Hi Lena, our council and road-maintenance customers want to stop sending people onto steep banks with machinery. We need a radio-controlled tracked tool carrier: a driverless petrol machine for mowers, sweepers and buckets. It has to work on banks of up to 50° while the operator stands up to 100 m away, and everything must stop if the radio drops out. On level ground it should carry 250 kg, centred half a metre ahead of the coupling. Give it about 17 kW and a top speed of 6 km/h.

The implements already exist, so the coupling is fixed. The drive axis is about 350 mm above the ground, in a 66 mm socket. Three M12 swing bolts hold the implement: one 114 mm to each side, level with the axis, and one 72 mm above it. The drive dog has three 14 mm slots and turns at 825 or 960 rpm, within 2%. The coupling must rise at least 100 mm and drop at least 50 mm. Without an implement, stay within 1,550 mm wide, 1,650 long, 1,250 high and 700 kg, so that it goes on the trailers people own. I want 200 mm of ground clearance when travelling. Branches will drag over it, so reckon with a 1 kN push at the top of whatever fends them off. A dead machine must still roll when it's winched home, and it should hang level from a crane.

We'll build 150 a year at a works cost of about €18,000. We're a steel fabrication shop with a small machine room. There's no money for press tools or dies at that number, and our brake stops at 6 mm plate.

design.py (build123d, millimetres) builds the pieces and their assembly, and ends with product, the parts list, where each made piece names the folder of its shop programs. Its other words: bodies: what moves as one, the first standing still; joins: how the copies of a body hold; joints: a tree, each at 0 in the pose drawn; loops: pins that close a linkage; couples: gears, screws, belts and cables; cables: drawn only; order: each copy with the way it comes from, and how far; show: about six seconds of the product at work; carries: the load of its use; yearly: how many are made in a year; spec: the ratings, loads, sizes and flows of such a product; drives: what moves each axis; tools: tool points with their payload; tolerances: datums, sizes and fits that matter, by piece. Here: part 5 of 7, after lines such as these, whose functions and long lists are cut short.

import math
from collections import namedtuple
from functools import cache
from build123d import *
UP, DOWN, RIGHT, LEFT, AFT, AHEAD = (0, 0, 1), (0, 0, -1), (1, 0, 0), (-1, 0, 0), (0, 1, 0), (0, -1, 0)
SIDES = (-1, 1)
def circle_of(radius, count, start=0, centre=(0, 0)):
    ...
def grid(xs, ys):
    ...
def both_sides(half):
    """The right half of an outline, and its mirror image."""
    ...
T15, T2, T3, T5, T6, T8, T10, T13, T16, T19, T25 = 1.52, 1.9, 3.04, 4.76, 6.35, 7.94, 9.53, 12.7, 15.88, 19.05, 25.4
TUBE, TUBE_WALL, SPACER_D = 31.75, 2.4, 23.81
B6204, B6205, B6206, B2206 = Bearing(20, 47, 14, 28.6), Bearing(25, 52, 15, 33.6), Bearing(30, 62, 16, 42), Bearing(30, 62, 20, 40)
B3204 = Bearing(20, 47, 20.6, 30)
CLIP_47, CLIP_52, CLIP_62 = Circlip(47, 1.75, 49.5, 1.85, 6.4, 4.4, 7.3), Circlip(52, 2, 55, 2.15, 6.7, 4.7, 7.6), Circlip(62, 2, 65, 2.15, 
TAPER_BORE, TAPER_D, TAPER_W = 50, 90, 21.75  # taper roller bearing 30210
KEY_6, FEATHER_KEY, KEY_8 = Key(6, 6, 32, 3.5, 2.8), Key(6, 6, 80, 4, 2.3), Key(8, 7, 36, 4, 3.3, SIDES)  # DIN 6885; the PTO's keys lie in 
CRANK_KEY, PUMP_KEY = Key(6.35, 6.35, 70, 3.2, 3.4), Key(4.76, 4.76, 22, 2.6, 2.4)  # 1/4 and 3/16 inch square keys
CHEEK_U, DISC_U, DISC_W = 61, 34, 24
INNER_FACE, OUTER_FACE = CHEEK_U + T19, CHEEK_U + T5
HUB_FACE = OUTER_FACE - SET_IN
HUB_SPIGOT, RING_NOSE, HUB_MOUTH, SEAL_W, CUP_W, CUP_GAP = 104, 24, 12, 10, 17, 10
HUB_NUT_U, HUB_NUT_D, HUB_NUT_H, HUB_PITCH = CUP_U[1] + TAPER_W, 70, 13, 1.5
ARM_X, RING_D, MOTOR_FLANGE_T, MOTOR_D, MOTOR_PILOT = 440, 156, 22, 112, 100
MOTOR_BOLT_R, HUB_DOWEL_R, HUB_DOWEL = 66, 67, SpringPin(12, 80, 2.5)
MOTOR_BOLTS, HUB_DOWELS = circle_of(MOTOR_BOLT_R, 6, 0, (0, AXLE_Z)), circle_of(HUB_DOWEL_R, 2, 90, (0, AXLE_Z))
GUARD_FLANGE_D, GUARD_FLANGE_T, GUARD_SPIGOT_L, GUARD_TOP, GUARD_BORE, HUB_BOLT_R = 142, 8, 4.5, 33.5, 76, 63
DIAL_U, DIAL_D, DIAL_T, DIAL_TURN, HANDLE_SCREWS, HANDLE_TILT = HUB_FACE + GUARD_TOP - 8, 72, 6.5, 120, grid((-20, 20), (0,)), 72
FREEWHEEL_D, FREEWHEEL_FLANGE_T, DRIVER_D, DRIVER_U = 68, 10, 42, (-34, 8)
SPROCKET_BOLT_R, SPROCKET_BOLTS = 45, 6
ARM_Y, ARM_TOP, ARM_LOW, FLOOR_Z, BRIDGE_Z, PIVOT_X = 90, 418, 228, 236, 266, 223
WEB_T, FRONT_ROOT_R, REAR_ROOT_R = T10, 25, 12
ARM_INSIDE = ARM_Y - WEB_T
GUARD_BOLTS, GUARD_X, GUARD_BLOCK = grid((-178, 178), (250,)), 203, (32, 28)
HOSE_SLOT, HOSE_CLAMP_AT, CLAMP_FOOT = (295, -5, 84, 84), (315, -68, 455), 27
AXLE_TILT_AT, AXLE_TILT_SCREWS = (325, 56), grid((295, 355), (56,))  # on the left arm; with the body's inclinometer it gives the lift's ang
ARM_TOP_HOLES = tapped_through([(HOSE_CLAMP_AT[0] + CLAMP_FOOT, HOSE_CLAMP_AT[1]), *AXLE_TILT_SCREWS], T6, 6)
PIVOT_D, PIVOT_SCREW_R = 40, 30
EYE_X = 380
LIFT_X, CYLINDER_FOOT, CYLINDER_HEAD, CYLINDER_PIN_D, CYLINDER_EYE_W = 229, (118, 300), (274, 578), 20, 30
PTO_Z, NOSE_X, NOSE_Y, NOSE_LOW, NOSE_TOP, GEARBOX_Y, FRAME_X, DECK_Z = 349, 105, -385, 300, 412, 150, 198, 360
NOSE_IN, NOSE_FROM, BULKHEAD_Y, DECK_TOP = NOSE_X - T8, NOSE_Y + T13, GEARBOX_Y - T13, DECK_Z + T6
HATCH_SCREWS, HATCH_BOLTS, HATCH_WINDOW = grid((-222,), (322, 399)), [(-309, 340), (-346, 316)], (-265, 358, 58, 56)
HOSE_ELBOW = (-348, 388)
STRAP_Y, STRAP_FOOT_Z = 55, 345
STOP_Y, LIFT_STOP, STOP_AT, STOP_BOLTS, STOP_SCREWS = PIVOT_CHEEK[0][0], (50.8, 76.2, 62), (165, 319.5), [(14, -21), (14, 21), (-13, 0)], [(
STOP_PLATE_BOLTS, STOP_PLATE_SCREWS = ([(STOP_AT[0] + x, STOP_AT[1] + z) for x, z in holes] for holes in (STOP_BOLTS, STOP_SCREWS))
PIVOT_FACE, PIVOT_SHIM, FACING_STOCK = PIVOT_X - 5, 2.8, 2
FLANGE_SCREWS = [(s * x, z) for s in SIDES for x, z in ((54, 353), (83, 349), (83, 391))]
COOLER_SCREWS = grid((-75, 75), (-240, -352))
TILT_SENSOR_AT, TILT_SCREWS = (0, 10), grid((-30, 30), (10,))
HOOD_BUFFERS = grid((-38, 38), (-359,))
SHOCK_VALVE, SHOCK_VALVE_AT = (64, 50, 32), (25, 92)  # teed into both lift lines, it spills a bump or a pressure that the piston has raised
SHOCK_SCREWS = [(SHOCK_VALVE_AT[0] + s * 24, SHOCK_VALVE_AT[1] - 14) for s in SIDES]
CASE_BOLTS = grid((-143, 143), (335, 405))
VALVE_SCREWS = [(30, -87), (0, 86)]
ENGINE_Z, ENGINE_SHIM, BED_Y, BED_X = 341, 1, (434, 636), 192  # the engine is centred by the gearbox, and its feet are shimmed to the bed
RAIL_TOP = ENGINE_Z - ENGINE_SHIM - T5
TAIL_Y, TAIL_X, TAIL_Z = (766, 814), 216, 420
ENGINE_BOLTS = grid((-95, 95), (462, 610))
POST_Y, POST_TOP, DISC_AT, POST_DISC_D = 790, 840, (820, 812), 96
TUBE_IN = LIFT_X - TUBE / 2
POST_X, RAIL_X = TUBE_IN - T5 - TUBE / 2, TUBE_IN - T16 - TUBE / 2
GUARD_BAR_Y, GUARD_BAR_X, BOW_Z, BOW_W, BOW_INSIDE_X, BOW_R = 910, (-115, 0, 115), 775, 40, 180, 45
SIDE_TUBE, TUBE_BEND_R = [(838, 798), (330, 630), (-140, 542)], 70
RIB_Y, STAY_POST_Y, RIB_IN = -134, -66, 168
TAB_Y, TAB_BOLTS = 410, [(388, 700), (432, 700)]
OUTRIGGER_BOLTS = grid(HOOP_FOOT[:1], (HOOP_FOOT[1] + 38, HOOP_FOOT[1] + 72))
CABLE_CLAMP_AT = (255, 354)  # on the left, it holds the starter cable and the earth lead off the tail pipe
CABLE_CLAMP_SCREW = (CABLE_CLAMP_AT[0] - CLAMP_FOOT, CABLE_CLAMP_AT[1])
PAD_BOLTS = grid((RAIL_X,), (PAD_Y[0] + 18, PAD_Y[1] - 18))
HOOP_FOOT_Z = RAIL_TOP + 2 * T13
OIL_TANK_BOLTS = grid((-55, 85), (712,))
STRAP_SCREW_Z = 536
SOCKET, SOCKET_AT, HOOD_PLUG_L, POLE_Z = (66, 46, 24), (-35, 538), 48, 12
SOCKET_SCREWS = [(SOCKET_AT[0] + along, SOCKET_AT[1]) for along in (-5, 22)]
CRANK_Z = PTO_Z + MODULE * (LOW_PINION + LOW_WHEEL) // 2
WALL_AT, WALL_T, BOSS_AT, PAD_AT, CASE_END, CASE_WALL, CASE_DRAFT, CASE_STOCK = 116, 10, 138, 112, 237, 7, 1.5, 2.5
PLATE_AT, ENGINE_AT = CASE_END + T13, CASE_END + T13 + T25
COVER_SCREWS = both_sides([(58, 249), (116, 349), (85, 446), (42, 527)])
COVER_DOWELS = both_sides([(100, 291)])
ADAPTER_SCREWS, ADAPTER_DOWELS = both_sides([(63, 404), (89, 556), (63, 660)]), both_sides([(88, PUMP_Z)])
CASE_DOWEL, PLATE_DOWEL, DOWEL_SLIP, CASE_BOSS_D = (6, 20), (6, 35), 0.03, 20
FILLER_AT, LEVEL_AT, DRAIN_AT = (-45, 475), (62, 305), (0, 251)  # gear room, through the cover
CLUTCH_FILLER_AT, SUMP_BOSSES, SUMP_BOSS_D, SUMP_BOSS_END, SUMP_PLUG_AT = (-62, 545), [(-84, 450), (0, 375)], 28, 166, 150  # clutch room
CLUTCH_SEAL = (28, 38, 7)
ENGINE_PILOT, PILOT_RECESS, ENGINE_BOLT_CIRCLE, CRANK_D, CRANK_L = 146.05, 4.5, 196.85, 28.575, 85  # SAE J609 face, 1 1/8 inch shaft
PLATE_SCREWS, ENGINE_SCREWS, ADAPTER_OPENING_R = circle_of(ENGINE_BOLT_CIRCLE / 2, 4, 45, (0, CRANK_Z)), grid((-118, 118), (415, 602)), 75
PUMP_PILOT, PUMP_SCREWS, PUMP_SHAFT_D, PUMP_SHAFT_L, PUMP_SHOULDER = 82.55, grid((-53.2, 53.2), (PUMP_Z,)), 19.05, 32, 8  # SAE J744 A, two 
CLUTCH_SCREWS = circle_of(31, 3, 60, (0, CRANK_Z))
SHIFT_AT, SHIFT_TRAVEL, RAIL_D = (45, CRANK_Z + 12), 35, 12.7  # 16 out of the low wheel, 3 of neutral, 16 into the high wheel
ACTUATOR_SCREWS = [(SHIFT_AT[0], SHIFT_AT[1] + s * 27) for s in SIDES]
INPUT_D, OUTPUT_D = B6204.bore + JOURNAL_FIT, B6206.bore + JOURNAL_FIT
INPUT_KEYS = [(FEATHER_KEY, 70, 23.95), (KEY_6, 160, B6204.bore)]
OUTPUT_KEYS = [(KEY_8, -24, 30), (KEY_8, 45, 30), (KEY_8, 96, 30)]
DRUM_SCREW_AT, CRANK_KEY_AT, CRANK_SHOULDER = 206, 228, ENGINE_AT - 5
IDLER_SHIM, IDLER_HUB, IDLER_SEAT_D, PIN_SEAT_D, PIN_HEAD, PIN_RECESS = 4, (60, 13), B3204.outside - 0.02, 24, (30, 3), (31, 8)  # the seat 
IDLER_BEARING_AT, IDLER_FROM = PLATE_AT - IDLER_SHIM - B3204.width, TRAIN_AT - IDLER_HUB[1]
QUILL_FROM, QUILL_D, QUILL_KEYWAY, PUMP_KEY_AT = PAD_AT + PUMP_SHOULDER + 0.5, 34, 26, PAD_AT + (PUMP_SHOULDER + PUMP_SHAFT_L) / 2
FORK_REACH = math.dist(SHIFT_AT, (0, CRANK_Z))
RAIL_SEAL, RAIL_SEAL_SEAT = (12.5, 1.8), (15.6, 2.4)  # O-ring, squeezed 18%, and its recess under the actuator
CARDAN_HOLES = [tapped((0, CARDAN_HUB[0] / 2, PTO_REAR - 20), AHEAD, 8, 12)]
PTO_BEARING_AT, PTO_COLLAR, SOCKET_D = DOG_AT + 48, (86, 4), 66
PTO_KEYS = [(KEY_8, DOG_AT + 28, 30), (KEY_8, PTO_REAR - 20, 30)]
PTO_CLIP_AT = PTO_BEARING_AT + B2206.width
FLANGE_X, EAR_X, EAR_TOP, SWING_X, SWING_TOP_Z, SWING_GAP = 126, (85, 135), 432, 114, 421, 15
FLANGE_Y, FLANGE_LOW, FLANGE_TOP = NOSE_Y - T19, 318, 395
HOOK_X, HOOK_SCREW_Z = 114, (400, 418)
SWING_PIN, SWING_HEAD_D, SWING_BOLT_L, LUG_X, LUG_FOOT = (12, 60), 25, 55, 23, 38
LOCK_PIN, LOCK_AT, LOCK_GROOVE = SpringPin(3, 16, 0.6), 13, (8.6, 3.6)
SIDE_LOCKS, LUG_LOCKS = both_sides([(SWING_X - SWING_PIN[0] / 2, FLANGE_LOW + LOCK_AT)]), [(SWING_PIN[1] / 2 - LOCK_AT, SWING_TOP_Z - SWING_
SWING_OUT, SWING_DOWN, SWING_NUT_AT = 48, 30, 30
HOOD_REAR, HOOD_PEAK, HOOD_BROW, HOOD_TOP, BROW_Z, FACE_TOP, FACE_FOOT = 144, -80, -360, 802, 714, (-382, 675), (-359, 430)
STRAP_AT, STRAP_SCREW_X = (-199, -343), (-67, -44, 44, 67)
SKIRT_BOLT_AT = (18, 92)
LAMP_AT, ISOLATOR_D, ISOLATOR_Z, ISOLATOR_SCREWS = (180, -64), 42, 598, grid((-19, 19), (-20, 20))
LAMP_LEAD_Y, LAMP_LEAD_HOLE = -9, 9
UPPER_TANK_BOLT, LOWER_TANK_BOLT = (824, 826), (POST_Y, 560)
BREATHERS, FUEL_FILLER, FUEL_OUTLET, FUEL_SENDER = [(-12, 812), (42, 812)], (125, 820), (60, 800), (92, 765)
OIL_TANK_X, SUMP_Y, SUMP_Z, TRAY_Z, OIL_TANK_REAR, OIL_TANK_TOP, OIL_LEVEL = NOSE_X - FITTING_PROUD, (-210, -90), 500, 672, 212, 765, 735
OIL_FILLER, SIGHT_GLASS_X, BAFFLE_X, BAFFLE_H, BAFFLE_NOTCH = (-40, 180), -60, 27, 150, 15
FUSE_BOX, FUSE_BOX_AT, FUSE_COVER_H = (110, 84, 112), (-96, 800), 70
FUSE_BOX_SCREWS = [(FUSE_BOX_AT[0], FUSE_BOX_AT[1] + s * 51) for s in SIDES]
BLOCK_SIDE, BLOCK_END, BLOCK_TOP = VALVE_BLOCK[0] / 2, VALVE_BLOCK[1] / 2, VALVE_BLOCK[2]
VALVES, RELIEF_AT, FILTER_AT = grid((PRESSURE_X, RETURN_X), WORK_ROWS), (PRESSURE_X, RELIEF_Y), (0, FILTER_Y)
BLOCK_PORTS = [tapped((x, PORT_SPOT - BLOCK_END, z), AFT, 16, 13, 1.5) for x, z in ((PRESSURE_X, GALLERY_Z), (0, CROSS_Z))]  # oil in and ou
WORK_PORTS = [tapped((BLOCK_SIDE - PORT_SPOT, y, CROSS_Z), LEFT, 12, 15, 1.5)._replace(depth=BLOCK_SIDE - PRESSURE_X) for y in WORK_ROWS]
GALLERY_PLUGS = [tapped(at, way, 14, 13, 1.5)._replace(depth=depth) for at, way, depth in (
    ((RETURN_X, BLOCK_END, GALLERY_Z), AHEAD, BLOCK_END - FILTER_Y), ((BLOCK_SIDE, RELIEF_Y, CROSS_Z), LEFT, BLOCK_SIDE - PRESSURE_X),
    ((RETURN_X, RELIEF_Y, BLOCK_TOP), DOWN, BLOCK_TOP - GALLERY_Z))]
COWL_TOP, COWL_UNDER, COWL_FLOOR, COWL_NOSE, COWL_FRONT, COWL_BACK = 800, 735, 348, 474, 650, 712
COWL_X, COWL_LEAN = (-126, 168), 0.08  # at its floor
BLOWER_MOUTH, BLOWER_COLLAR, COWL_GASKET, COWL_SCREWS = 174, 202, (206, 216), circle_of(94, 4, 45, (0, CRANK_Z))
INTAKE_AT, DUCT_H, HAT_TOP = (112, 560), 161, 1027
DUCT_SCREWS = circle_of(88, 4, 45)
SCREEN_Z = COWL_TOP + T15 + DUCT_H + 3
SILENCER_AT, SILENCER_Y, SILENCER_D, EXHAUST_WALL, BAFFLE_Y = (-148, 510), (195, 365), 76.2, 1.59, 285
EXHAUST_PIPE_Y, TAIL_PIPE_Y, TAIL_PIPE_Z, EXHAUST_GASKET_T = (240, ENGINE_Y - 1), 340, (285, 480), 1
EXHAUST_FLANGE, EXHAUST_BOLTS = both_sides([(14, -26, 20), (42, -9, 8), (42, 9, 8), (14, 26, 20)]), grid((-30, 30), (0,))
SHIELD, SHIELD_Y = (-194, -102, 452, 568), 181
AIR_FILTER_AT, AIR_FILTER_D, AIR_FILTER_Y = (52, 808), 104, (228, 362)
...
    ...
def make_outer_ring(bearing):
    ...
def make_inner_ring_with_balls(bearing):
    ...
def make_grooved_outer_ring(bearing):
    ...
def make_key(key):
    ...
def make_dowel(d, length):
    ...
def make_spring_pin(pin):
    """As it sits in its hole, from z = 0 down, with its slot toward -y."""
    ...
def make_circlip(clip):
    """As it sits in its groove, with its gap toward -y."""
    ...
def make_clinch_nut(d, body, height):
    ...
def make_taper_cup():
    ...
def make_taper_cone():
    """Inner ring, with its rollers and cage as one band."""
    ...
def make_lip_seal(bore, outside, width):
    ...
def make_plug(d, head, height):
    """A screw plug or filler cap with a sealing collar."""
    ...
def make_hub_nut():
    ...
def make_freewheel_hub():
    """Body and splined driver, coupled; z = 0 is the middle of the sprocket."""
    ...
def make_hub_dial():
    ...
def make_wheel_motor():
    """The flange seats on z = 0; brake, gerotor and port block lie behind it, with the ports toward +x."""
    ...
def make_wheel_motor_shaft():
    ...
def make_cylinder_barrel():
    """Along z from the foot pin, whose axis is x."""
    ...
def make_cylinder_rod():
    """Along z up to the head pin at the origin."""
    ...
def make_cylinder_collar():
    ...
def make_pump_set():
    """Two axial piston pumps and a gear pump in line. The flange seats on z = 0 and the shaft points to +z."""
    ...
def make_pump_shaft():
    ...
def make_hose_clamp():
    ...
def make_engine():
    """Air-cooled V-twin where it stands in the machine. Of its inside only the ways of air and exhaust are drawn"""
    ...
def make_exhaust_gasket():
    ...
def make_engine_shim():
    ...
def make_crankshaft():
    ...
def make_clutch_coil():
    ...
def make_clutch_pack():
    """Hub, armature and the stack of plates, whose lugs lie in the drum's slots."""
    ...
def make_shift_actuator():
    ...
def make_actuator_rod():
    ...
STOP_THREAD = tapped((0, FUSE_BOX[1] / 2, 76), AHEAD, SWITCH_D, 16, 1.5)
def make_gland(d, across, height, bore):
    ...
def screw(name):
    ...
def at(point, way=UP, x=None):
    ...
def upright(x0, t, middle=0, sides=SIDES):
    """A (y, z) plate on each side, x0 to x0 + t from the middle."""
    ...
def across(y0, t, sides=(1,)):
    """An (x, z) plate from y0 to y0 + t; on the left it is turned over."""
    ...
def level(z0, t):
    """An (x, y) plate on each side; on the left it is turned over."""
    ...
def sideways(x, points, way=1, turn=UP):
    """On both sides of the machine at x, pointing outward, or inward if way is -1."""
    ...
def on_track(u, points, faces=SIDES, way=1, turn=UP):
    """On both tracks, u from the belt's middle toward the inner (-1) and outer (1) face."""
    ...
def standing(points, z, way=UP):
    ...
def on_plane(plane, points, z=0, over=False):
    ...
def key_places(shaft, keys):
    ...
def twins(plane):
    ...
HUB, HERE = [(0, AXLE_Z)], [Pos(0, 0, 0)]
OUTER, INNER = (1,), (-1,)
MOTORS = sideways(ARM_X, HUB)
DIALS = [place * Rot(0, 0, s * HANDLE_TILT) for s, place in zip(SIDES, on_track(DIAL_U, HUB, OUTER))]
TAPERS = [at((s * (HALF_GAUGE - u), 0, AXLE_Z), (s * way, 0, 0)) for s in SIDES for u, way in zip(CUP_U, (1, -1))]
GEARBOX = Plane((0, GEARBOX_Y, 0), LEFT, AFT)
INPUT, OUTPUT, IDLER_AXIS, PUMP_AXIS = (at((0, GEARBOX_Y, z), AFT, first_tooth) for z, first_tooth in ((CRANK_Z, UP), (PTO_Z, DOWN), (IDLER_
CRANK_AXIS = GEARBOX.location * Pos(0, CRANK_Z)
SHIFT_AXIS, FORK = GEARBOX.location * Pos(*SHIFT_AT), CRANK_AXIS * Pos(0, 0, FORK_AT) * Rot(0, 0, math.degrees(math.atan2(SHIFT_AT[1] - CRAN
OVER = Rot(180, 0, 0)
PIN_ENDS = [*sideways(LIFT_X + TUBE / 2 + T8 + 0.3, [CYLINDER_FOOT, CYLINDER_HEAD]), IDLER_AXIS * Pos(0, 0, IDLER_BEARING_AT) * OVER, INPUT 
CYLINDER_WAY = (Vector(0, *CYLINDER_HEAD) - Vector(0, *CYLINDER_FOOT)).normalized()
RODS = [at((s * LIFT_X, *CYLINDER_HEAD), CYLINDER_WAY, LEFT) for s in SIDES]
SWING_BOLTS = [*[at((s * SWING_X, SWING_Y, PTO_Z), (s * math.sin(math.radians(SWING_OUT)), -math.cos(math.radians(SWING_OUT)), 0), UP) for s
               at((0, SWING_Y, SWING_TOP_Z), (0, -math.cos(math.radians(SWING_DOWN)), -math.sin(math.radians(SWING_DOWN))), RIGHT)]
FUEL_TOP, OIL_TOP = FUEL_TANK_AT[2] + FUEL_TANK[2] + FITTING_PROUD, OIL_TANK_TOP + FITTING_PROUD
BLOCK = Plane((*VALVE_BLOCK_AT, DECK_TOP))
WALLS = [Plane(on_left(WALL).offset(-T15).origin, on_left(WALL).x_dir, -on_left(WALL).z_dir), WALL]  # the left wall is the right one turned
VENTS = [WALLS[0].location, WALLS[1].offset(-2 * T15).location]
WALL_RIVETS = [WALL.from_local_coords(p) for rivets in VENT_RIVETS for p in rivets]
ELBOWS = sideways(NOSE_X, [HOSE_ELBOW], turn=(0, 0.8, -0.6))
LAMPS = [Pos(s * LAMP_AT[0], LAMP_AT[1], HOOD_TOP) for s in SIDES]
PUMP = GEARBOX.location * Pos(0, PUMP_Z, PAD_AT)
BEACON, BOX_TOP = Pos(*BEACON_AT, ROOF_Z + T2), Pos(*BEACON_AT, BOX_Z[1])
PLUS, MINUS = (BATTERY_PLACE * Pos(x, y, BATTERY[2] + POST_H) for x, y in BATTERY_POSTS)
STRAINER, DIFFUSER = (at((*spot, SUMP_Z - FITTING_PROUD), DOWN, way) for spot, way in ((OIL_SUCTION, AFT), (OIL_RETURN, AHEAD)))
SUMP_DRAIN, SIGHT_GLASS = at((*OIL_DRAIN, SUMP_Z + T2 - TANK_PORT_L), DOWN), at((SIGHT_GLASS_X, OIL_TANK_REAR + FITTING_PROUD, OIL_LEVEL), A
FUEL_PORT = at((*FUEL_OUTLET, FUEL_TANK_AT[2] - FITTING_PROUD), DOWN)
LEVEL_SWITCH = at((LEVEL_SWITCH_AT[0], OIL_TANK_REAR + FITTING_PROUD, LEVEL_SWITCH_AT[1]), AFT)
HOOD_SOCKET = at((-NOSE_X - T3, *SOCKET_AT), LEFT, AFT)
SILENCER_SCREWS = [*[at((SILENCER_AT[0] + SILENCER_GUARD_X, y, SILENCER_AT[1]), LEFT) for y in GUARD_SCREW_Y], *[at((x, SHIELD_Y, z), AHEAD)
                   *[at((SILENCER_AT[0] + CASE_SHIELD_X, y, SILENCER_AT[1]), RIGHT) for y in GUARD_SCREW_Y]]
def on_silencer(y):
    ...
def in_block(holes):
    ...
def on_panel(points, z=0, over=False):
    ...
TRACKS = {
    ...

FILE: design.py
    "Wheel motor shaft": MOTORS,
    "Motor bolt": on_track(CHEEK_U, MOTOR_BOLTS, INNER, -1),
    "Hub ring": on_track(INNER_FACE, HUB, INNER),
    "Hub dowel": on_track(CHEEK_U + 4, HUB_DOWELS, INNER, -1),
    "Wrap guard": on_track(HUB_FACE, HUB, OUTER),
    "Hub bolt": on_track(HUB_FACE + GUARD_FLANGE_T, HUB_BOLTS, OUTER),
    "Hub nut": on_track(HUB_NUT_U, HUB, INNER),
    "Freewheel hub": on_track(0, HUB, OUTER),
    "Hub dial": DIALS,
    "Cap handle": [dial * Pos(0, 0, DIAL_T) for dial in DIALS],
    "Handle screw": [dial * Pos(x, y, DIAL_T + T6) for dial in DIALS for x, y in HANDLE_SCREWS],
    "Taper cup": TAPERS,
    "Taper cone": TAPERS,
    "Hub seal": on_track(RING_NOSE + 1, HUB, INNER),
    "Sprocket shaft": on_track(0, HUB, OUTER),
    "Sprocket": on_track(0, HUB, OUTER),
    "Sprocket bolt": on_track(T16 / 2 + FREEWHEEL_FLANGE_T, circle_of(SPROCKET_BOLT_R, SPROCKET_BOLTS, 90, HUB[0]), OUTER),
}
AXLE = {
    "Axle floor": [Pos(0, 0, FLOOR_Z)],
    "Front web": across(-ARM_Y, WEB_T),
    "Rear web": across(ARM_INSIDE, WEB_T),
    "Pivot plate": upright(PIVOT_X, T13),
    "Arm end plate": upright(ARM_X - T16, T16),
    "Bridge plate": [Pos(0, 0, BRIDGE_Z - T6)],
    "Arm top": level(ARM_TOP - T6, T6),
    "Arm rib": across(-ARM_Y - T6, T6, SIDES),
    "Lifting eye": upright(EYE_X, T10),
    "Foot lug": [place for s in SIDES for place in upright(TUBE / 2, T8, s * LIFT_X)],
    "Belly guard": HERE,
    "Guard block": across(-ARM_Y - T3 - T13, T13),
    "Guard bolt": [at((x, s * (ARM_Y + T3), z), (0, s, 0)) for s in SIDES for x, z in GUARD_BOLTS if s > 0 or x < 0],
    "Guard block screw": [at((x, -ARM_Y - T3 - T13, z), AHEAD) for x, z in GUARD_BOLTS[1:]],
    "Pivot shim": sideways(PIVOT_X, HUB, -1),
    "Pivot pin": sideways(PIVOT_X + T13, HUB),
    "Pivot screw": sideways(PIVOT_X + T13 + 10, circle_of(PIVOT_SCREW_R, 4, 45, HUB[0])),
    "Cylinder barrel": [at((s * LIFT_X, *CYLINDER_FOOT), CYLINDER_WAY, (s, 0, 0)) for s in SIDES],
    "Cylinder rod": RODS,
    "Cylinder collar": RODS,
    "Foot pin": sideways(TUBE_IN - T8, [CYLINDER_FOOT], -1),
    "Head pin": sideways(TUBE_IN - T16, [CYLINDER_HEAD], -1),
    "Pin washer": PIN_ENDS,
    "Pin screw": [end * Pos(0, 0, 2) for end in PIN_ENDS],
    "Hose clamp": [*[at((s * HOSE_CLAMP_AT[0], HOSE_CLAMP_AT[1], ARM_TOP), UP, (s, 0, 0)) for s in SIDES], Pos(-CABLE_CLAMP_AT[0], CABLE_CLAMP_AT[1], HOOP_FOOT_Z)],
    "Clamp screw": [*standing([(s * ARM_TOP_HOLES[0].at[0], HOSE_CLAMP_AT[1]) for s in SIDES], ARM_TOP + 3), Pos(-CABLE_CLAMP_SCREW[0], CABLE_CLAMP_SCREW[1], HOOP_FOOT_Z + 3)],
    "Inclinometer": [Pos(*TILT_SENSOR_AT, NOSE_TOP), Pos(-AXLE_TILT_AT[0], AXLE_TILT_AT[1], ARM_TOP)],
    "Sensor screw": [*standing(TILT_SCREWS, NOSE_TOP + 3), *standing([(-x, y) for x, y in AXLE_TILT_SCREWS], ARM_TOP + 3)],
}
BODY_FRAME = {
    "Bulkhead": across(BULKHEAD_Y, T13),
    "Nose side": upright(NOSE_IN, T8),
    "Nose floor": [Pos(0, 0, NOSE_LOW)],
    "Nose front": across(NOSE_Y, T13),
    "Nose top": [Pos(0, 0, NOSE_TOP - T6)],
    "Pivot cheek": upright(FRAME_X - T6, T6),
    "Pivot boss": sideways(PIVOT_FACE, HUB),
    "Stop plate": across(STOP_Y, T6, SIDES),
    "Deck": level(DECK_Z, T6),
    "Battery stop": across(BATTERY_AT[1] - BATTERY[1] / 2 + 0.9 - T6, T6),
    "Battery cradle": [place for y in CRADLE_Y for place in across(y, T6)],
    "Tank stand": [at((0, STAND_MID, 0), UP, (s, 0, 0)) for s in SIDES],
    "Bed rail": upright(TUBE_IN - T16 - T19, T19),
    "Tail plate": [Pos(0, 0, TAIL_Z - T6)],
    "Engine bed": [Pos(0, 0, RAIL_TOP)],
    "Outrigger pad": level(RAIL_TOP, T13),
    "Rear post": [Pos(s * POST_X, POST_Y, TAIL_Z) for s in SIDES],
    "Post sleeve": sideways(POST_X - TUBE / 2, [LOWER_TANK_BOLT]),
    "Post disc": upright(TAB_FACE, T5),
    "Guard bar": standing(grid(GUARD_BAR_X, (GUARD_BAR_Y,)), TAIL_Z),
    "Guard bow": [Pos(0, 0, BOW_Z)],
    "Front rib": across(RIB_Y, T6, SIDES),
    "Nose gusset": across(RIB_Y, T6, (-1,)),
    "Stay post": across(STAY_POST_Y, T6, SIDES),
    "Side tube": [Pos(s * LIFT_X, 0, 0) for s in SIDES],
    "Rod lug": upright(LIFT_X + TUBE / 2, T8),
    "Lift tower": upright(TUBE_IN - T16, T16),
    "Tube tab": upright(TAB_FACE, T5),
    "Hood stay": [plane.offset(-T6).location for plane in twins(STAY)],
}
GEARS = {
    "Gear case": [GEARBOX.location],
    "Case cover": [GEARBOX.location],
    "Case dowel": on_plane(GEARBOX, COVER_DOWELS, T25 - 9),
    "Plate dowel": on_plane(GEARBOX, ADAPTER_DOWELS, CASE_END - 11),
    "Cover screw": on_plane(GEARBOX, COVER_SCREWS, COUNTERBORE[8][1], True),
    "Case plug": [*on_plane(GEARBOX, [FILLER_AT], 0, True), *on_plane(GEARBOX, [CLUTCH_FILLER_AT], WALL_AT + SPOT_FACE, True)],
    "Level plug": on_plane(GEARBOX, [LEVEL_AT], 0, True),
    "Sump plug": [GEARBOX.location * at(port.at, -Vector(port.way)) * Pos(0, 0, -7) for port in SUMP_PORTS],
    "Wall plug": [GEARBOX.location * at(hole.at, DOWN) * Pos(0, 0, -1) for hole in CLAMP_HOLES],
    "Clutch seal": [INPUT * Pos(0, 0, BOSS_AT - 0.5 - CLUTCH_SEAL[2])],
    "Drain plug": [*on_plane(GEARBOX, [DRAIN_AT], 0, True), SUMP_DRAIN],
    "Lead through": on_plane(GEARBOX, [COIL_LEAD_AT], WALL_AT + SPOT_FACE, True),
    "Case seal": [OUTPUT],
    "Case washer": on_plane(GEARBOX, CASE_BOLTS, T25),
    "Case bolt": on_plane(GEARBOX, CASE_BOLTS, T25 + 2.5),
    "Engine adapter": on_plane(GEARBOX, [(0, 0)], CASE_END),
    "Adapter screw": on_plane(GEARBOX, ADAPTER_SCREWS, CASE_END + T13 - COUNTERBORE[8][1]),
    "Engine screw": on_plane(GEARBOX, ENGINE_SCREWS, CASE_END, True),
    "Engine plate": on_plane(GEARBOX, [(0, 0)], PLATE_AT),
    "Plate screw": on_plane(GEARBOX, PLATE_SCREWS, PLATE_AT + COUNTERBORE[10][1], True),
    "Input bearing outer": [INPUT * Pos(0, 0, z) for z in (T25 - B6204.width, WALL_AT)],
    "Input bearing inner": [INPUT * Pos(0, 0, z) for z in (T25 - B6204.width, WALL_AT)],
    "Output bearing outer": [OUTPUT * Pos(0, 0, z) for z in (T25 - B6206.width, WALL_AT)],
    "Output bearing inner": [OUTPUT * Pos(0, 0, z) for z in (T25 - B6206.width, WALL_AT)],
    "Input shaft": [INPUT],
    "Feather key": key_places(INPUT, INPUT_KEYS[:1]),
    "Small key": key_places(INPUT, INPUT_KEYS[1:]),
    "Gear cluster": [INPUT],
    "Clutch coil": [CRANK_AXIS],
    "Clutch pack": [INPUT],
    "Clutch screw": on_plane(GEARBOX, CLUTCH_SCREWS, WALL_AT + SPOT_FACE, True),
    "Clutch drum": [INPUT],
    "Crankshaft": [INPUT],
    "Crank key": key_places(INPUT, [(CRANK_KEY, CRANK_KEY_AT, CRANK_D)]),
    "Drum screw": [INPUT * at((CRANK_D / 2 - CRANK_KEY.shaft_depth + CRANK_KEY.height + 10, 0, DRUM_SCREW_AT), RIGHT)],
    "Output shaft": [OUTPUT],
    "PTO key": key_places(OUTPUT, [*OUTPUT_KEYS, *PTO_KEYS]),
    "Low wheel": [OUTPUT],
    "High wheel": [OUTPUT],
    "Shift fork": [FORK],
    "Fork screw": [FORK * at((FORK_REACH + RAIL_D / 2 + 6, 0, T10 / 2), RIGHT)],
    "Shift rail": [SHIFT_AXIS],
    "Rail seal": [SHIFT_AXIS * Pos(0, 0, RAIL_SEAL_SEAT[1] / 2)],
    "Shift actuator": [SHIFT_AXIS],
    "Actuator rod": [SHIFT_AXIS],
    "Actuator screw": on_plane(GEARBOX, ACTUATOR_SCREWS, -6, True),
    "Pump set": [PUMP],
    "Pump shaft": [PUMP_AXIS],
    "Pump gear": [PUMP_AXIS],
    "Pump key": key_places(PUMP_AXIS, [(PUMP_KEY, PUMP_KEY_AT, PUMP_SHAFT_D)]),
    "Quill bearing outer": [PUMP_AXIS * Pos(0, 0, PLATE_AT)],
    "Quill bearing inner": [PUMP_AXIS * Pos(0, 0, PLATE_AT)],
    "Pump pinion": [INPUT],
    "Idler gear": [IDLER_AXIS],
    "Idler pin": [IDLER_AXIS],
    "Idler shim": [IDLER_AXIS * Pos(0, 0, PLATE_AT) * OVER],
    "Idler bearing outer": [IDLER_AXIS * Pos(0, 0, IDLER_BEARING_AT)],
    "Idler bearing inner": [IDLER_AXIS * Pos(0, 0, IDLER_BEARING_AT)],
    "Idler circlip": [IDLER_AXIS * Pos(0, 0, IDLER_BEARING_AT) * OVER],
    "Pump screw": on_plane(GEARBOX, PUMP_SCREWS, PAD_AT - 12, True),
    "Cardan joint": [OUTPUT],
    "Cardan screw": [OUTPUT * at((0, OUTPUT_D / 2 + 10, CARDAN_HOLES[0].at[2]), AFT)],
    "PTO bearing outer": [OUTPUT * Pos(0, 0, PTO_BEARING_AT)],
    "PTO bearing inner": [OUTPUT * Pos(0, 0, PTO_BEARING_AT)],
    "PTO circlip": [OUTPUT * Pos(0, 0, PTO_CLIP_AT)],
    "PTO shaft": [OUTPUT],
    "PTO dog": [OUTPUT],
    "PTO housing": [OUTPUT],
    "Engine": HERE,
    "Engine shim": [at((x, y, ENGINE_Z - ENGINE_SHIM), UP, (x, 0, 0)) for x, y in ENGINE_BOLTS],
    "Engine bolt": standing(ENGINE_BOLTS, RAIL_TOP, DOWN),
    "Exhaust gasket": [on_silencer(EXHAUST_PIPE_Y[1])],
    "Exhaust flange": [on_silencer(EXHAUST_PIPE_Y[1] - T8)],
    "Exhaust bolt": [on_silencer(EXHAUST_PIPE_Y[1] - T8) * Pos(spot) * OVER for spot in EXHAUST_BOLTS],
    "Exhaust pipe": [on_silencer(EXHAUST_PIPE_Y[0])],
    "Silencer back": [on_silencer(SILENCER_Y[1] - T15)],
    "Silencer baffle": [on_silencer(BAFFLE_Y)],
    "Silencer shell": [on_silencer(SHELL_FROM)],
    "Silencer front": [on_silencer(SILENCER_Y[0])],
    "Tail pipe": [Pos(SILENCER_AT[0], TAIL_PIPE_Y, TAIL_PIPE_Z[0])],
    "Silencer boss": [seat * Pos(0, 0, -T15) for seat in SILENCER_SCREWS],
    "Cowl gasket": [at((0, COWL_FRONT, CRANK_Z), AHEAD)],
    "Cowl cap": HERE,
    "Cowl trough": HERE,
    "Cowl end": [cowl_end_plane(COWL_X[0]).offset(-T15).location, cowl_end_plane(COWL_X[1]).location],
    "Cowl nut": standing(COWL_NUTS, COWL_TOP - T15, DOWN),
    "Cowl screw": [at((x, COWL_BACK, z), AFT) for x, z in COWL_SCREWS],
    "Silencer guard": [Pos(SILENCER_AT[0], 0, SILENCER_AT[1])],
    "Heat shield": across(SHIELD_Y, T15),
    "Case shield": [Pos(SILENCER_AT[0], 0, SILENCER_AT[1])],
    "Silencer screw": SILENCER_SCREWS,
}
HOOD = {
    "Left hood top": HERE, "Right hood top": HERE, "Left hood shoulder": HERE, "Right hood shoulder": HERE, "Left hood skirt": HERE, "Right hood skirt": HERE,
    "Hood wall": [plane.location for plane in WALLS],
    "Hood strap": [plane.offset(-T15 - T5).location for plane in STRAPS],
    "Chin strap": [CHIN.offset(-T15 - T3).location],
    "Rear vent": VENTS,
    "Front vent": VENTS,
    "Vent rivet": [plane.location for p in WALL_RIVETS for plane in twins(Plane(p, WALL.x_dir, WALL.z_dir))],
    "Grille": HERE,
    "Grille screw": [place for strap in STRAPS for place in on_plane(strap, grid(STRAP_SCREW_X, (0,)))],
    "Hood screw": [place for plane in twins(SKIRT_BOLT_LINE) for place in on_plane(plane, grid(SKIRT_BOLT_AT, (0,)))],
    "Isolator": [on_left(ISOLATOR).location],
    "Isolator screw": on_plane(on_left(ISOLATOR), ISOLATOR_SCREWS),
    "Lamp": LAMPS,
    "Lamp lens": LAMPS,
    "Lamp grommet": standing(grid((-LAMP_AT[0], LAMP_AT[0]), (LAMP_LEAD_Y,)), HOOD_TOP, DOWN),
    "Lamp nut": [lamp * Pos(0, 0, -T15) * OVER for lamp in LAMPS],
}
FITTINGS = {
    "Pivot bush": sideways(PIVOT_FACE, HUB),
    "Tube plug": [at((s * LIFT_X, *SIDE_TUBE[end]), Vector(SIDE_TUBE_PATH[end]) - Vector(SIDE_TUBE_PATH[1])) for s in SIDES for end in (0, 2)],
    "Lift stop": [at((s * STOP_AT[0], STOP_Y + T6, STOP_AT[1]), AFT, (s, 0, 0)) for s in SIDES],
    "Stop washer": [at((s * x, STOP_Y, z), AHEAD) for s in SIDES for x, z in STOP_PLATE_BOLTS],
    "Stop bolt": [at((s * x, STOP_Y - 2, z), AHEAD) for s in SIDES for x, z in STOP_PLATE_BOLTS],
    "Stop screw": [at((x, STOP_Y, z), AHEAD) for x, z in both_sides(STOP_PLATE_SCREWS)],
    "Nose hatch": upright(NOSE_X, T3),
    "Hatch bolt": sideways(NOSE_X + T3, HATCH_BOLTS),
    "Hatch screw": sideways(NOSE_X + T3, HATCH_SCREWS),
    "Bulkhead elbow": sideways(NOSE_IN, [HOSE_ELBOW], -1, AFT),
    "Elbow nut": sideways(NOSE_X, [HOSE_ELBOW]),
    "Hose elbow": ELBOWS,
    "Coupling flange": across(FLANGE_Y, T19),
    "Swing lug": across(FLANGE_Y, T19),
    "Flange screw": [at((x, FLANGE_Y + COUNTERBORE[10][1], z), AHEAD) for x, z in FLANGE_SCREWS],
    "Catch hook": upright(HOOK_X - T13 / 2, T13),
    "Hook screw": [at((x, FLANGE_Y + COUNTERBORE[6][1], z), AHEAD) for x, z in HOOK_SCREWS],
    "Swing bolt": SWING_BOLTS,
    "Swing washer": [bolt * Pos(0, 0, SWING_NUT_AT) for bolt in SWING_BOLTS],
    "Swing nut": [bolt * Pos(0, 0, SWING_NUT_AT + 3) for bolt in SWING_BOLTS],
    "Swing pin": [*standing(grid((-SWING_X, SWING_X), (SWING_Y,)), FLANGE_LOW + SWING_PIN[1], DOWN), at((-SWING_PIN[1] / 2, SWING_Y, SWING_TOP_Z), RIGHT)],
    "Lock pin": [at((x, SWING_Y - LOCK_PIN.length / 2, z), AHEAD) for x, z in (*SIDE_LOCKS, *LUG_LOCKS)],
    "Outrigger": level(RAIL_TOP + T13, T13),
    "Outrigger bolt": standing(both_sides(PAD_BOLTS), HOOP_FOOT_Z),
    "Hoop": HERE,
    "Hoop foot": level(HOOP_FOOT_Z, T13),
    "Hoop bolt": standing(both_sides(OUTRIGGER_BOLTS)[::-1], HOOP_FOOT_Z + T13),
    "Oil tank trough": HERE,
    "Oil tank cap": HERE,
    "Oil tank end": upright(OIL_TANK_X - T2, T2),
    "Fuel tank trough": HERE,
    "Fuel tank cap": HERE,

    "Tank boss": [*sideways(NOSE_X, OIL_TANK_BOLTS), *standing(FUSE_BOX_SCREWS, FUEL_TOP), *sideways(TAB_FACE, [UPPER_TANK_BOLT]),
                  *sideways(POST_X - TUBE / 2, [LOWER_TANK_BOLT])],
    "Tank port": [SUMP_DRAIN, FUEL_PORT, *standing([*BREATHERS, FUEL_SENDER], FUEL_TOP), SIGHT_GLASS, LEVEL_SWITCH],
    "Filler neck": [Pos(*OIL_FILLER, OIL_TOP), Pos(*FUEL_FILLER, FUEL_TOP), STRAINER, DIFFUSER],
    "Tank baffle": upright(BAFFLE_X, T2, sides=OUTER),
    "Suction strainer": [STRAINER],
    "Return diffuser": [DIFFUSER],
    "Sight glass": [SIGHT_GLASS],
    "Level switch": [LEVEL_SWITCH],
    "Oil cap": [Pos(*OIL_FILLER, OIL_TOP)],
    "Fuel cap": [Pos(*FUEL_FILLER, FUEL_TOP)],
    "Fuel sender": [Pos(*FUEL_SENDER, FUEL_TOP)],
    "Hose union": [FUEL_PORT, *in_block(BLOCK_PORTS)],
    "Breather": standing(BREATHERS, FUEL_TOP),
    "Tank bolt": [*sideways(NOSE_X + T3, OIL_TANK_BOLTS), *sideways(TUBE_IN, [UPPER_TANK_BOLT])],
    "Post bolt": sideways(TAB_FACE, [LOWER_TANK_BOLT]),
    "Valve block": [BLOCK.location],
    "Valve screw": on_plane(BLOCK, VALVE_SCREWS, BLOCK_TOP),
    "Gallery plug": in_block(GALLERY_PLUGS),
    "Banjo": in_block(WORK_PORTS),
    "Solenoid valve": on_plane(BLOCK, VALVES, BLOCK_TOP),
    "Relief valve": on_plane(BLOCK, [RELIEF_AT], BLOCK_TOP),
    "Shock valve": [Pos(*SHOCK_VALVE_AT, NOSE_TOP)],
    "Shock screw": standing(SHOCK_SCREWS, NOSE_TOP + SHOCK_VALVE[2]),
    "Filter nipple": on_plane(BLOCK, [FILTER_AT], BLOCK_TOP),
    "Oil filter": on_plane(BLOCK, [FILTER_AT], BLOCK_TOP),
    "Hood buffer": standing(HOOD_BUFFERS, NOSE_TOP),
    "Oil cooler": [Pos(0, 0, NOSE_TOP)],
    "Cooler screw": standing(COOLER_SCREWS, NOSE_TOP + 3),
    "Air filter": HERE,
    "Air hose": HERE,
    "Air clip": [at((AIR_FILTER_AT[0], FILTER_OUTLET_Y - AIR_GRIP / 2, AIR_FILTER_AT[1]), AHEAD), at((AIR_FILTER_AT[0], THROTTLE_Y, THROTTLE_TOP - AIR_GRIP / 2), DOWN)],
    "Filter bracket": [Plane.YZ.offset(BRACKET_X - T5).location],
    "Filter bolt": [at((BRACKET_X - T5, y, z), LEFT) for y, z in (*FILTER_LUG_BOLTS, *FILTER_PAD_BOLTS)],
    "Intake duct": [Pos(*INTAKE_AT, COWL_TOP + T15)],
    "Duct screw": on_plane(Plane((*INTAKE_AT, COWL_TOP + T15)), DUCT_SCREWS),
    "Intake stud": [Pos(*INTAKE_AT, COWL_UNDER + 17)],
    "Intake post": [Pos(*INTAKE_AT, COWL_UNDER + T15)],
    "Intake screen": [Pos(*INTAKE_AT, SCREEN_Z)],
    "Hat sleeve": [Pos(*INTAKE_AT, SCREEN_Z + T15)],
    "Intake hat": [Pos(*INTAKE_AT, HAT_TOP - T15) * OVER],
    "Hat bolt": [Pos(*INTAKE_AT, HAT_TOP)],
}
TUBE_WAY = (Vector(SIDE_TUBE_PATH[1]) - Vector(SIDE_TUBE_PATH[0])).normalized()
ELECTRICS = {
    "Cable tie": [at((-LIFT_X, *SIDE_TUBE[0]), TUBE_WAY, LEFT) * Pos(0, 0, along) * Rot(0, 0, -TIE_TURN) for along in TIE_ALONG],
    "Battery": [BATTERY_PLACE],
    "Battery lid": [BATTERY_PLACE],
    "Battery strap": HERE,
    "Strap screw": [at((-FRAME_X - T15, STRAP_Y, STRAP_FOOT_Z), LEFT)],
    "Terminal fuse": [PLUS],
    "Charge fuse": [PLUS],
    "Earth lug": [MINUS],
    "Terminal screw": [post * Pos(0, 0, 2) for post in (PLUS, MINUS)],
    "Fuse box": [Pos(*FUSE_BOX_AT, FUEL_TOP)],
    "Fuse box screw": standing(FUSE_BOX_SCREWS, FUEL_TOP + 4),
    "Stop button": [Pos(*FUSE_BOX_AT, FUEL_TOP) * at(STOP_THREAD.at, AFT)],
    "Control box": HERE,
    "Box end": [*across(BOX_Y[0], T15), *across(BOX_Y[1] - T15, T15)],
    "Clinch nut": [*standing(BOX_BOLTS, BOX_Z[0] + T15), *standing(BEACON_SCREWS, BOX_Z[1] - T15, DOWN)],
    "Board standoff": [at((BOX_X[1], y, z), LEFT) for y, z in BOARD_POSTS],
    "Control board": [at((BOX_X[1] - BOARD_LIFT, *BOARD_AT), LEFT, AHEAD)],
    "Board screw": [at((BOX_X[1] - BOARD_LIFT - BOARD[2], y, z), LEFT) for y, z in BOARD_POSTS],
    "Panel post": [at((BOX_X[1] - T15, y, z), LEFT) for y, z in PANEL_SCREWS],
    "Post screw": [at((BOX_X[1], y, z), RIGHT) for y, z in PANEL_SCREWS],
    "Box gland": standing(BOX_GLANDS, BOX_Z[0], DOWN),
    "Gland nut": standing(BOX_GLANDS, BOX_Z[0] + T15),
    "Box drain": standing([BOX_DRAIN_AT], BOX_Z[0], DOWN),
    "Drain nut": standing([BOX_DRAIN_AT], BOX_Z[0] + T15),
    "Panel gasket": [Plane.YZ.offset(BOX_X[0]).location],
    "Control panel": upright(-BOX_X[0], T15, sides=INNER),
    "Panel screw": on_panel(PANEL_SCREWS),
    "Display": on_panel([DISPLAY_AT]),
    "Display glass": on_panel([DISPLAY_AT]),
    "Display keys": on_panel([DISPLAY_AT]),
    "Display gasket": on_panel([DISPLAY_AT]),
    "Display screw": on_panel(DISPLAY_BOLTS, -T15, True),
    "Key plate": upright(T15 - BOX_X[0], T15, sides=INNER),
    "Key switch": on_panel(SWITCHES[:1], T15),
    "Key bunch": on_panel(SWITCHES[:1], T15),
    "Key tag": on_panel(SWITCHES[:1], T15),
    "Key rivet": on_panel(KEY_RIVETS, T15),
    "Push button": on_panel(SWITCHES[1:], T15),
    "Switch nut": on_panel(SWITCHES, -T15, True),
    "Beacon": [BEACON],
    "Beacon lens": [BEACON],
    "Beacon gasket": [BEACON],
    "Beacon grommet": [BOX_TOP * OVER],
    "Box roof": [Pos(0, 0, ROOF_Z)],
    "Roof spacer": standing(BEACON_SCREWS, BOX_Z[1]),
    "Beacon screw": standing(BEACON_SCREWS, ROOF_Z + T2 + 4),
    "Box screw": standing(BOX_BOLTS, BOX_Z[0] - T3, DOWN),
    "Box bracket": HERE,
    "Tab bolt": [*sideways(TUBE_IN, TAB_BOLTS), at((-NOSE_X - T3 - T15, STRAP_Y, STRAP_SCREW_Z), LEFT)],
    "Tab nut": [*sideways(TAB_FACE - T3, TAB_BOLTS, -1), *[at((-NOSE_X, y, z), RIGHT) for y, z in ((STRAP_Y, STRAP_SCREW_Z), *SOCKET_SCREWS)]],
    "Hood socket": [HOOD_SOCKET],
    "Hood plug": [HOOD_SOCKET],
    "Socket screw": [at((-NOSE_X - T3 - SOCKET[2], y, z), LEFT) for y, z in SOCKET_SCREWS],
    "Aerial mast": HERE,
    "Receiver": HERE,
    "Aerial": HERE,
    "Mast screw": [at((x, MAST_Y, z), AHEAD) for x, z in (*AERIAL_SCREWS, *RECEIVER_SCREWS)],
}
PLACES = {**TRACKS, **AXLE, **BODY_FRAME, **GEARS, **HOOD, **FITTINGS, **ELECTRICS}


if __name__ == "__main__":
    assembly = Compound(children=[
        *[place * make_belt() for place in PLACES["Belt"]],  # Belt
        *[place * make_outer_beam_plate() for place in PLACES["Outer beam plate"]],  # Outer beam plate
        *[place * make_inner_beam_plate() for place in PLACES["Inner beam plate"]],  # Inner beam plate
        *[place * make_left_outer_cheek_plate() for place in PLACES["Left outer cheek plate"]],  # Left outer cheek plate
        *[place * make_right_outer_cheek_plate() for place in PLACES["Right outer cheek plate"]],  # Right outer cheek plate
        *[place * make_clinch_nut(6, 11, 4) for place in PLACES["Cheek nut"]],  # Cheek nut
        *[place * make_inner_cheek_plate() for place in PLACES["Inner cheek plate"]],  # Inner cheek plate
        *[place * make_cross_spacer() for place in PLACES["Cross spacer"]],  # Cross spacer
        *[place * make_spacer_sleeve() for place in PLACES["Spacer sleeve"]],  # Spacer sleeve
        *[place * make_inner_sleeve() for place in PLACES["Inner sleeve"]],  # Inner sleeve
        *[place * make_stay_nut() for place in PLACES["Stay nut"]],  # Stay nut
        *[place * make_clamp_nut() for place in PLACES["Clamp nut"]],  # Clamp nut
        *[place * screw("Spacer bolt") for place in PLACES["Spacer bolt"]],  # Spacer bolt
        *[place * screw("Clamp bolt") for place in PLACES["Clamp bolt"]],  # Clamp bolt
        *[place * make_axle_boss() for place in PLACES["Axle boss"]],  # Axle boss
        *[place * screw("Boss screw") for place in PLACES["Boss screw"]],  # Boss screw
        *[place * screw("Inner boss screw") for place in PLACES["Inner boss screw"]],  # Inner boss screw
        *[place * make_slide_boss() for place in PLACES["Slide boss"]],  # Slide boss
        *[place * make_inner_slide_boss() for place in PLACES["Inner slide boss"]],  # Inner slide boss
        *[place * make_slide_bush() for place in PLACES["Slide bush"]],  # Slide bush
        *[place * make_inner_slide_bush() for place in PLACES["Inner slide bush"]],  # Inner slide bush
        *[place * screw("Slide screw") for place in PLACES["Slide screw"]],  # Slide screw
        *[place * make_slide_plate() for place in PLACES["Slide plate"]],  # Slide plate
        *[place * make_tension_yoke() for place in PLACES["Tension yoke"]],  # Tension yoke
        *[place * make_tension_block() for place in PLACES["Tension block"]],  # Tension block
        *[place * screw("Block bolt") for place in PLACES["Block bolt"]],  # Block bolt
        *[place * screw("Tension screw") for place in PLACES["Tension screw"]],  # Tension screw
        *[place * make_nut(16) for place in PLACES["Tension nut"]],  # Tension nut
        *[place * make_grooved_outer_ring(B6205) for place in PLACES["Roller bearing outer"]],  # Roller bearing outer
        *[place * make_inner_ring_with_balls(B6205) for place in PLACES["Roller bearing inner"]],  # Roller bearing inner
        *[place * make_circlip(CLIP_52) for place in PLACES["Roller circlip"]],  # Roller circlip
        *[place * make_roller_axle() for place in PLACES["Roller axle"]],  # Roller axle
        *[place * make_idler_disc() for place in PLACES["Idler disc"]],  # Idler disc
        *[place * make_roller_disc() for place in PLACES["Roller disc"]],  # Roller disc
        *[place * make_end_washer() for place in PLACES["End washer"]],  # End washer
        *[place * screw("End bolt") for place in PLACES["End bolt"]],  # End bolt
        *[place * make_wheel_motor() for place in PLACES["Wheel motor"]],  # Wheel motor
        *[place * make_wheel_motor_shaft() for place in PLACES["Wheel motor shaft"]],  # Wheel motor shaft
        *[place * screw("Motor bolt") for place in PLACES["Motor bolt"]],  # Motor bolt
        *[place * make_hub_ring() for place in PLACES["Hub ring"]],  # Hub ring
        *[place * make_spring_pin(HUB_DOWEL) for place in PLACES["Hub dowel"]],  # Hub dowel
        *[place * make_wrap_guard() for place in PLACES["Wrap guard"]],  # Wrap guard
        *[place * screw("Hub bolt") for place in PLACES["Hub bolt"]],  # Hub bolt
        *[place * make_hub_nut() for place in PLACES["Hub nut"]],  # Hub nut
        *[place * make_freewheel_hub() for place in PLACES["Freewheel hub"]],  # Freewheel hub
        *[place * make_hub_dial() for place in PLACES["Hub dial"]],  # Hub dial
        *[place * make_cap_handle() for place in PLACES["Cap handle"]],  # Cap handle
        *[place * screw("Handle screw") for place in PLACES["Handle screw"]],  # Handle screw
        *[place * make_taper_cup() for place in PLACES["Taper cup"]],  # Taper cup
        *[place * make_taper_cone() for place in PLACES["Taper cone"]],  # Taper cone
        *[place * make_lip_seal(60, TAPER_D, SEAL_W) for place in PLACES["Hub seal"]],  # Hub seal
        *[place * make_sprocket_shaft() for place in PLACES["Sprocket shaft"]],  # Sprocket shaft
        *[place * make_sprocket() for place in PLACES["Sprocket"]],  # Sprocket
        *[place * screw("Sprocket bolt") for place in PLACES["Sprocket bolt"]],  # Sprocket bolt
        *[place * make_axle_floor() for place in PLACES["Axle floor"]],  # Axle floor
        *[place * make_front_web() for place in PLACES["Front web"]],  # Front web
        *[place * make_rear_web() for place in PLACES["Rear web"]],  # Rear web
        *[place * make_pivot_plate() for place in PLACES["Pivot plate"]],  # Pivot plate
        *[place * make_arm_end_plate() for place in PLACES["Arm end plate"]],  # Arm end plate
        *[place * make_bridge_plate() for place in PLACES["Bridge plate"]],  # Bridge plate
        *[place * make_arm_top() for place in PLACES["Arm top"]],  # Arm top
        *[place * make_arm_rib() for place in PLACES["Arm rib"]],  # Arm rib
        *[place * make_lifting_eye() for place in PLACES["Lifting eye"]],  # Lifting eye
        *[place * make_foot_lug() for place in PLACES["Foot lug"]],  # Foot lug
        *[place * make_belly_guard() for place in PLACES["Belly guard"]],  # Belly guard
        *[place * screw("Guard bolt") for place in PLACES["Guard bolt"]],  # Guard bolt
        *[place * make_guard_block() for place in PLACES["Guard block"]],  # Guard block
        *[place * screw("Guard block screw") for place in PLACES["Guard block screw"]],  # Guard block screw
        *[place * make_ring(PIVOT_D + 0.1, 50, 0, PIVOT_SHIM) for place in PLACES["Pivot shim"]],  # Pivot shim
        *[place * make_pivot_pin() for place in PLACES["Pivot pin"]],  # Pivot pin
        *[place * screw("Pivot screw") for place in PLACES["Pivot screw"]],  # Pivot screw
        *[place * make_cylinder_barrel() for place in PLACES["Cylinder barrel"]],  # Cylinder barrel
        *[place * make_cylinder_rod() for place in PLACES["Cylinder rod"]],  # Cylinder rod
        *[place * make_cylinder_collar() for place in PLACES["Cylinder collar"]],  # Cylinder collar
        *[place * make_foot_pin() for place in PLACES["Foot pin"]],  # Foot pin
        *[place * make_head_pin() for place in PLACES["Head pin"]],  # Head pin
        *[place * make_ring(8.4, 24, 0, 2) for place in PLACES["Pin washer"]],  # Pin washer
        *[place * screw("Pin screw") for place in PLACES["Pin screw"]],  # Pin screw
        *[place * make_hose_clamp() for place in PLACES["Hose clamp"]],  # Hose clamp
        *[place * screw("Clamp screw") for place in PLACES["Clamp screw"]],  # Clamp screw
        *[place * make_bulkhead() for place in PLACES["Bulkhead"]],  # Bulkhead
        *[place * make_nose_side() for place in PLACES["Nose side"]],  # Nose side
        *[place * make_nose_floor() for place in PLACES["Nose floor"]],  # Nose floor
        *[place * make_nose_front() for place in PLACES["Nose front"]],  # Nose front
        *[place * make_nose_top() for place in PLACES["Nose top"]],  # Nose top
        *[place * make_pivot_cheek() for place in PLACES["Pivot cheek"]],  # Pivot cheek
        *[place * make_pivot_boss() for place in PLACES["Pivot boss"]],  # Pivot boss
        *[place * make_stop_plate() for place in PLACES["Stop plate"]],  # Stop plate
        *[place * make_deck() for place in PLACES["Deck"]],  # Deck
        *[place * make_battery_stop() for place in PLACES["Battery stop"]],  # Battery stop
        *[place * make_battery_cradle() for place in PLACES["Battery cradle"]],  # Battery cradle
        *[place * make_tank_stand() for place in PLACES["Tank stand"]],  # Tank stand
        *[place * make_bed_rail() for place in PLACES["Bed rail"]],  # Bed rail
        *[place * make_engine_bed() for place in PLACES["Engine bed"]],  # Engine bed
        *[place * make_tail_plate() for place in PLACES["Tail plate"]],  # Tail plate
        *[place * make_outrigger_pad() for place in PLACES["Outrigger pad"]],  # Outrigger pad
        *[place * make_rear_post() for place in PLACES["Rear post"]],  # Rear post
        *[place * make_post_sleeve() for place in PLACES["Post sleeve"]],  # Post sleeve
        *[place * make_post_disc() for place in PLACES["Post disc"]],  # Post disc
        *[place * make_guard_bar() for place in PLACES["Guard bar"]],  # Guard bar
        *[place * make_guard_bow() for place in PLACES["Guard bow"]],  # Guard bow
        *[place * make_front_rib() for place in PLACES["Front rib"]],  # Front rib
        *[place * make_nose_gusset() for place in PLACES["Nose gusset"]],  # Nose gusset
        *[place * make_stay_post() for place in PLACES["Stay post"]],  # Stay post
        *[place * make_side_tube() for place in PLACES["Side tube"]],  # Side tube
        *[place * make_rod_lug() for place in PLACES["Rod lug"]],  # Rod lug
        *[place * make_lift_tower() for place in PLACES["Lift tower"]],  # Lift tower
        *[place * make_tube_tab() for place in PLACES["Tube tab"]],  # Tube tab
        *[place * make_hood_stay() for place in PLACES["Hood stay"]],  # Hood stay
        *[place * make_gear_case() for place in PLACES["Gear case"]],  # Gear case
        *[place * make_case_cover() for place in PLACES["Case cover"]],  # Case cover
        *[place * make_dowel(*CASE_DOWEL) for place in PLACES["Case dowel"]],  # Case dowel
        *[place * make_dowel(*PLATE_DOWEL) for place in PLACES["Plate dowel"]],  # Plate dowel
        *[place * screw("Cover screw") for place in PLACES["Cover screw"]],  # Cover screw
        *[place * make_plug(16, 22, 12) for place in PLACES["Case plug"]],  # Case plug
        *[place * make_plug(16, 22, 12) for place in PLACES["Drain plug"]],  # Drain plug
        *[place * make_plug(16, 22, 12) for place in PLACES["Level plug"]],  # Level plug
        *[place * make_set_screw(14, 10) for place in PLACES["Sump plug"]],  # Sump plug
        *[place * make_set_screw(10, 8) for place in PLACES["Wall plug"]],  # Wall plug
        *[place * make_lip_seal(*CLUTCH_SEAL) for place in PLACES["Clutch seal"]],  # Clutch seal
        *[place * make_gland(12, 15, 18, 5.2) for place in PLACES["Lead through"]],  # Lead through
        *[place * make_lip_seal(B6206.bore, CASE_SEAL_D, 7) for place in PLACES["Case seal"]],  # Case seal
        *[place * make_ring(13, 24, 0, 2.5) for place in PLACES["Case washer"]],  # Case washer
        *[place * screw("Case bolt") for place in PLACES["Case bolt"]],  # Case bolt
        *[place * make_engine_adapter() for place in PLACES["Engine adapter"]],  # Engine adapter
        *[place * screw("Adapter screw") for place in PLACES["Adapter screw"]],  # Adapter screw
        *[place * screw("Engine screw") for place in PLACES["Engine screw"]],  # Engine screw
        *[place * make_engine_plate() for place in PLACES["Engine plate"]],  # Engine plate
        *[place * screw("Plate screw") for place in PLACES["Plate screw"]],  # Plate screw
        *[place * make_outer_ring(B6204) for place in PLACES["Input bearing outer"]],  # Input bearing outer
        *[place * make_inner_ring(B6204) for place in PLACES["Input bearing inner"]],  # Input bearing inner
        *[place * make_grooved_outer_ring(B6206) for place in PLACES["Output bearing outer"]],  # Output bearing outer
        *[place * make_inner_ring_with_balls(B6206) for place in PLACES["Output bearing inner"]],  # Output bearing inner
        *[place * make_input_shaft() for place in PLACES["Input shaft"]],  # Input shaft
        *[place * make_key(FEATHER_KEY) for place in PLACES["Feather key"]],  # Feather key
        *[place * make_key(KEY_6) for place in PLACES["Small key"]],  # Small key
        *[place * make_gear_cluster() for place in PLACES["Gear cluster"]],  # Gear cluster
        *[place * make_clutch_coil() for place in PLACES["Clutch coil"]],  # Clutch coil
        *[place * make_clutch_pack() for place in PLACES["Clutch pack"]],  # Clutch pack
        *[place * screw("Clutch screw") for place in PLACES["Clutch screw"]],  # Clutch screw
        *[place * make_clutch_drum() for place in PLACES["Clutch drum"]],  # Clutch drum
        *[place * make_crankshaft() for place in PLACES["Crankshaft"]],  # Crankshaft
        *[place * make_key(CRANK_KEY) for place in PLACES["Crank key"]],  # Crank key
        *[place * screw("Drum screw") for place in PLACES["Drum screw"]],  # Drum screw
        *[place * make_output_shaft() for place in PLACES["Output shaft"]],  # Output shaft
        *[place * make_key(KEY_8) for place in PLACES["PTO key"]],  # PTO key
        *[place * make_low_wheel() for place in PLACES["Low wheel"]],  # Low wheel
        *[place * make_high_wheel() for place in PLACES["High wheel"]],  # High wheel
        *[place * make_shift_fork() for place in PLACES["Shift fork"]],  # Shift fork
        *[place * screw("Fork screw") for place in PLACES["Fork screw"]],  # Fork screw
        *[place * make_shift_rail() for place in PLACES["Shift rail"]],  # Shift rail
        *[place * make_o_ring(*RAIL_SEAL) for place in PLACES["Rail seal"]],  # Rail seal
        *[place * make_shift_actuator() for place in PLACES["Shift actuator"]],  # Shift actuator
        *[place * make_actuator_rod() for place in PLACES["Actuator rod"]],  # Actuator rod
        *[place * screw("Actuator screw") for place in PLACES["Actuator screw"]],  # Actuator screw
        *[place * make_pump_set() for place in PLACES["Pump set"]],  # Pump set
        *[place * make_pump_shaft() for place in PLACES["Pump shaft"]],  # Pump shaft
        *[place * make_pump_gear() for place in PLACES["Pump gear"]],  # Pump gear
        *[place * make_key(PUMP_KEY) for place in PLACES["Pump key"]],  # Pump key
        *[place * make_outer_ring(B6204) for place in PLACES["Quill bearing outer"]],  # Quill bearing outer
        *[place * make_inner_ring(B6204) for place in PLACES["Quill bearing inner"]],  # Quill bearing inner
        *[place * make_pump_pinion() for place in PLACES["Pump pinion"]],  # Pump pinion
        *[place * make_idler_gear() for place in PLACES["Idler gear"]],  # Idler gear
        *[place * make_idler_pin() for place in PLACES["Idler pin"]],  # Idler pin
        *[place * make_ring(B3204.bore + 0.1, 28, 0, IDLER_SHIM) for place in PLACES["Idler shim"]],  # Idler shim
        *[place * make_grooved_outer_ring(B3204) for place in PLACES["Idler bearing outer"]],  # Idler bearing outer
        *[place * make_inner_ring_with_balls(B3204) for place in PLACES["Idler bearing inner"]],  # Idler bearing inner
        *[place * make_circlip(CLIP_47) for place in PLACES["Idler circlip"]],  # Idler circlip
        *[place * screw("Pump screw") for place in PLACES["Pump screw"]],  # Pump screw
        *[place * make_cardan_joint() for place in PLACES["Cardan joint"]],  # Cardan joint
        *[place * screw("Cardan screw") for place in PLACES["Cardan screw"]],  # Cardan screw
        *[place * make_grooved_outer_ring(B2206) for place in PLACES["PTO bearing outer"]],  # PTO bearing outer
        *[place * make_inner_ring_with_balls(B2206) for place in PLACES["PTO bearing inner"]],  # PTO bearing inner
        *[place * make_circlip(CLIP_62) for place in PLACES["PTO circlip"]],  # PTO circlip
        *[place * make_pto_shaft() for place in PLACES["PTO shaft"]],  # PTO shaft
        *[place * make_pto_dog() for place in PLACES["PTO dog"]],  # PTO dog
        *[place * make_pto_housing() for place in PLACES["PTO housing"]],  # PTO housing
        *[place * make_engine() for place in PLACES["Engine"]],  # Engine
        *[place * make_engine_shim() for place in PLACES["Engine shim"]],  # Engine shim
        *[place * screw("Engine bolt") for place in PLACES["Engine bolt"]],  # Engine bolt
        *[place * make_exhaust_gasket() for place in PLACES["Exhaust gasket"]],  # Exhaust gasket
        *[place * make_exhaust_flange() for place in PLACES["Exhaust flange"]],  # Exhaust flange
        *[place * screw("Exhaust bolt") for place in PLACES["Exhaust bolt"]],  # Exhaust bolt
        *[place * make_exhaust_pipe() for place in PLACES["Exhaust pipe"]],  # Exhaust pipe
        *[place * make_silencer_back() for place in PLACES["Silencer back"]],  # Silencer back
        *[place * make_silencer_baffle() for place in PLACES["Silencer baffle"]],  # Silencer baffle
        *[place * make_silencer_shell() for place in PLACES["Silencer shell"]],  # Silencer shell
        *[place * make_silencer_front() for place in PLACES["Silencer front"]],  # Silencer front
        *[place * make_tail_pipe() for place in PLACES["Tail pipe"]],  # Tail pipe
        *[place * make_silencer_boss() for place in PLACES["Silencer boss"]],  # Silencer boss
        *[place * make_ring(*COWL_GASKET, 0, GASKET_T) for place in PLACES["Cowl gasket"]],  # Cowl gasket
        *[place * make_cowl_cap() for place in PLACES["Cowl cap"]],  # Cowl cap
        *[place * make_cowl_trough() for place in PLACES["Cowl trough"]],  # Cowl trough
        *[place * make_cowl_end() for place in PLACES["Cowl end"]],  # Cowl end
        *[place * make_clinch_nut(6, 11, 4) for place in PLACES["Cowl nut"]],  # Cowl nut
        *[place * screw("Cowl screw") for place in PLACES["Cowl screw"]],  # Cowl screw
        *[place * make_silencer_guard() for place in PLACES["Silencer guard"]],  # Silencer guard
        *[place * make_heat_shield() for place in PLACES["Heat shield"]],  # Heat shield
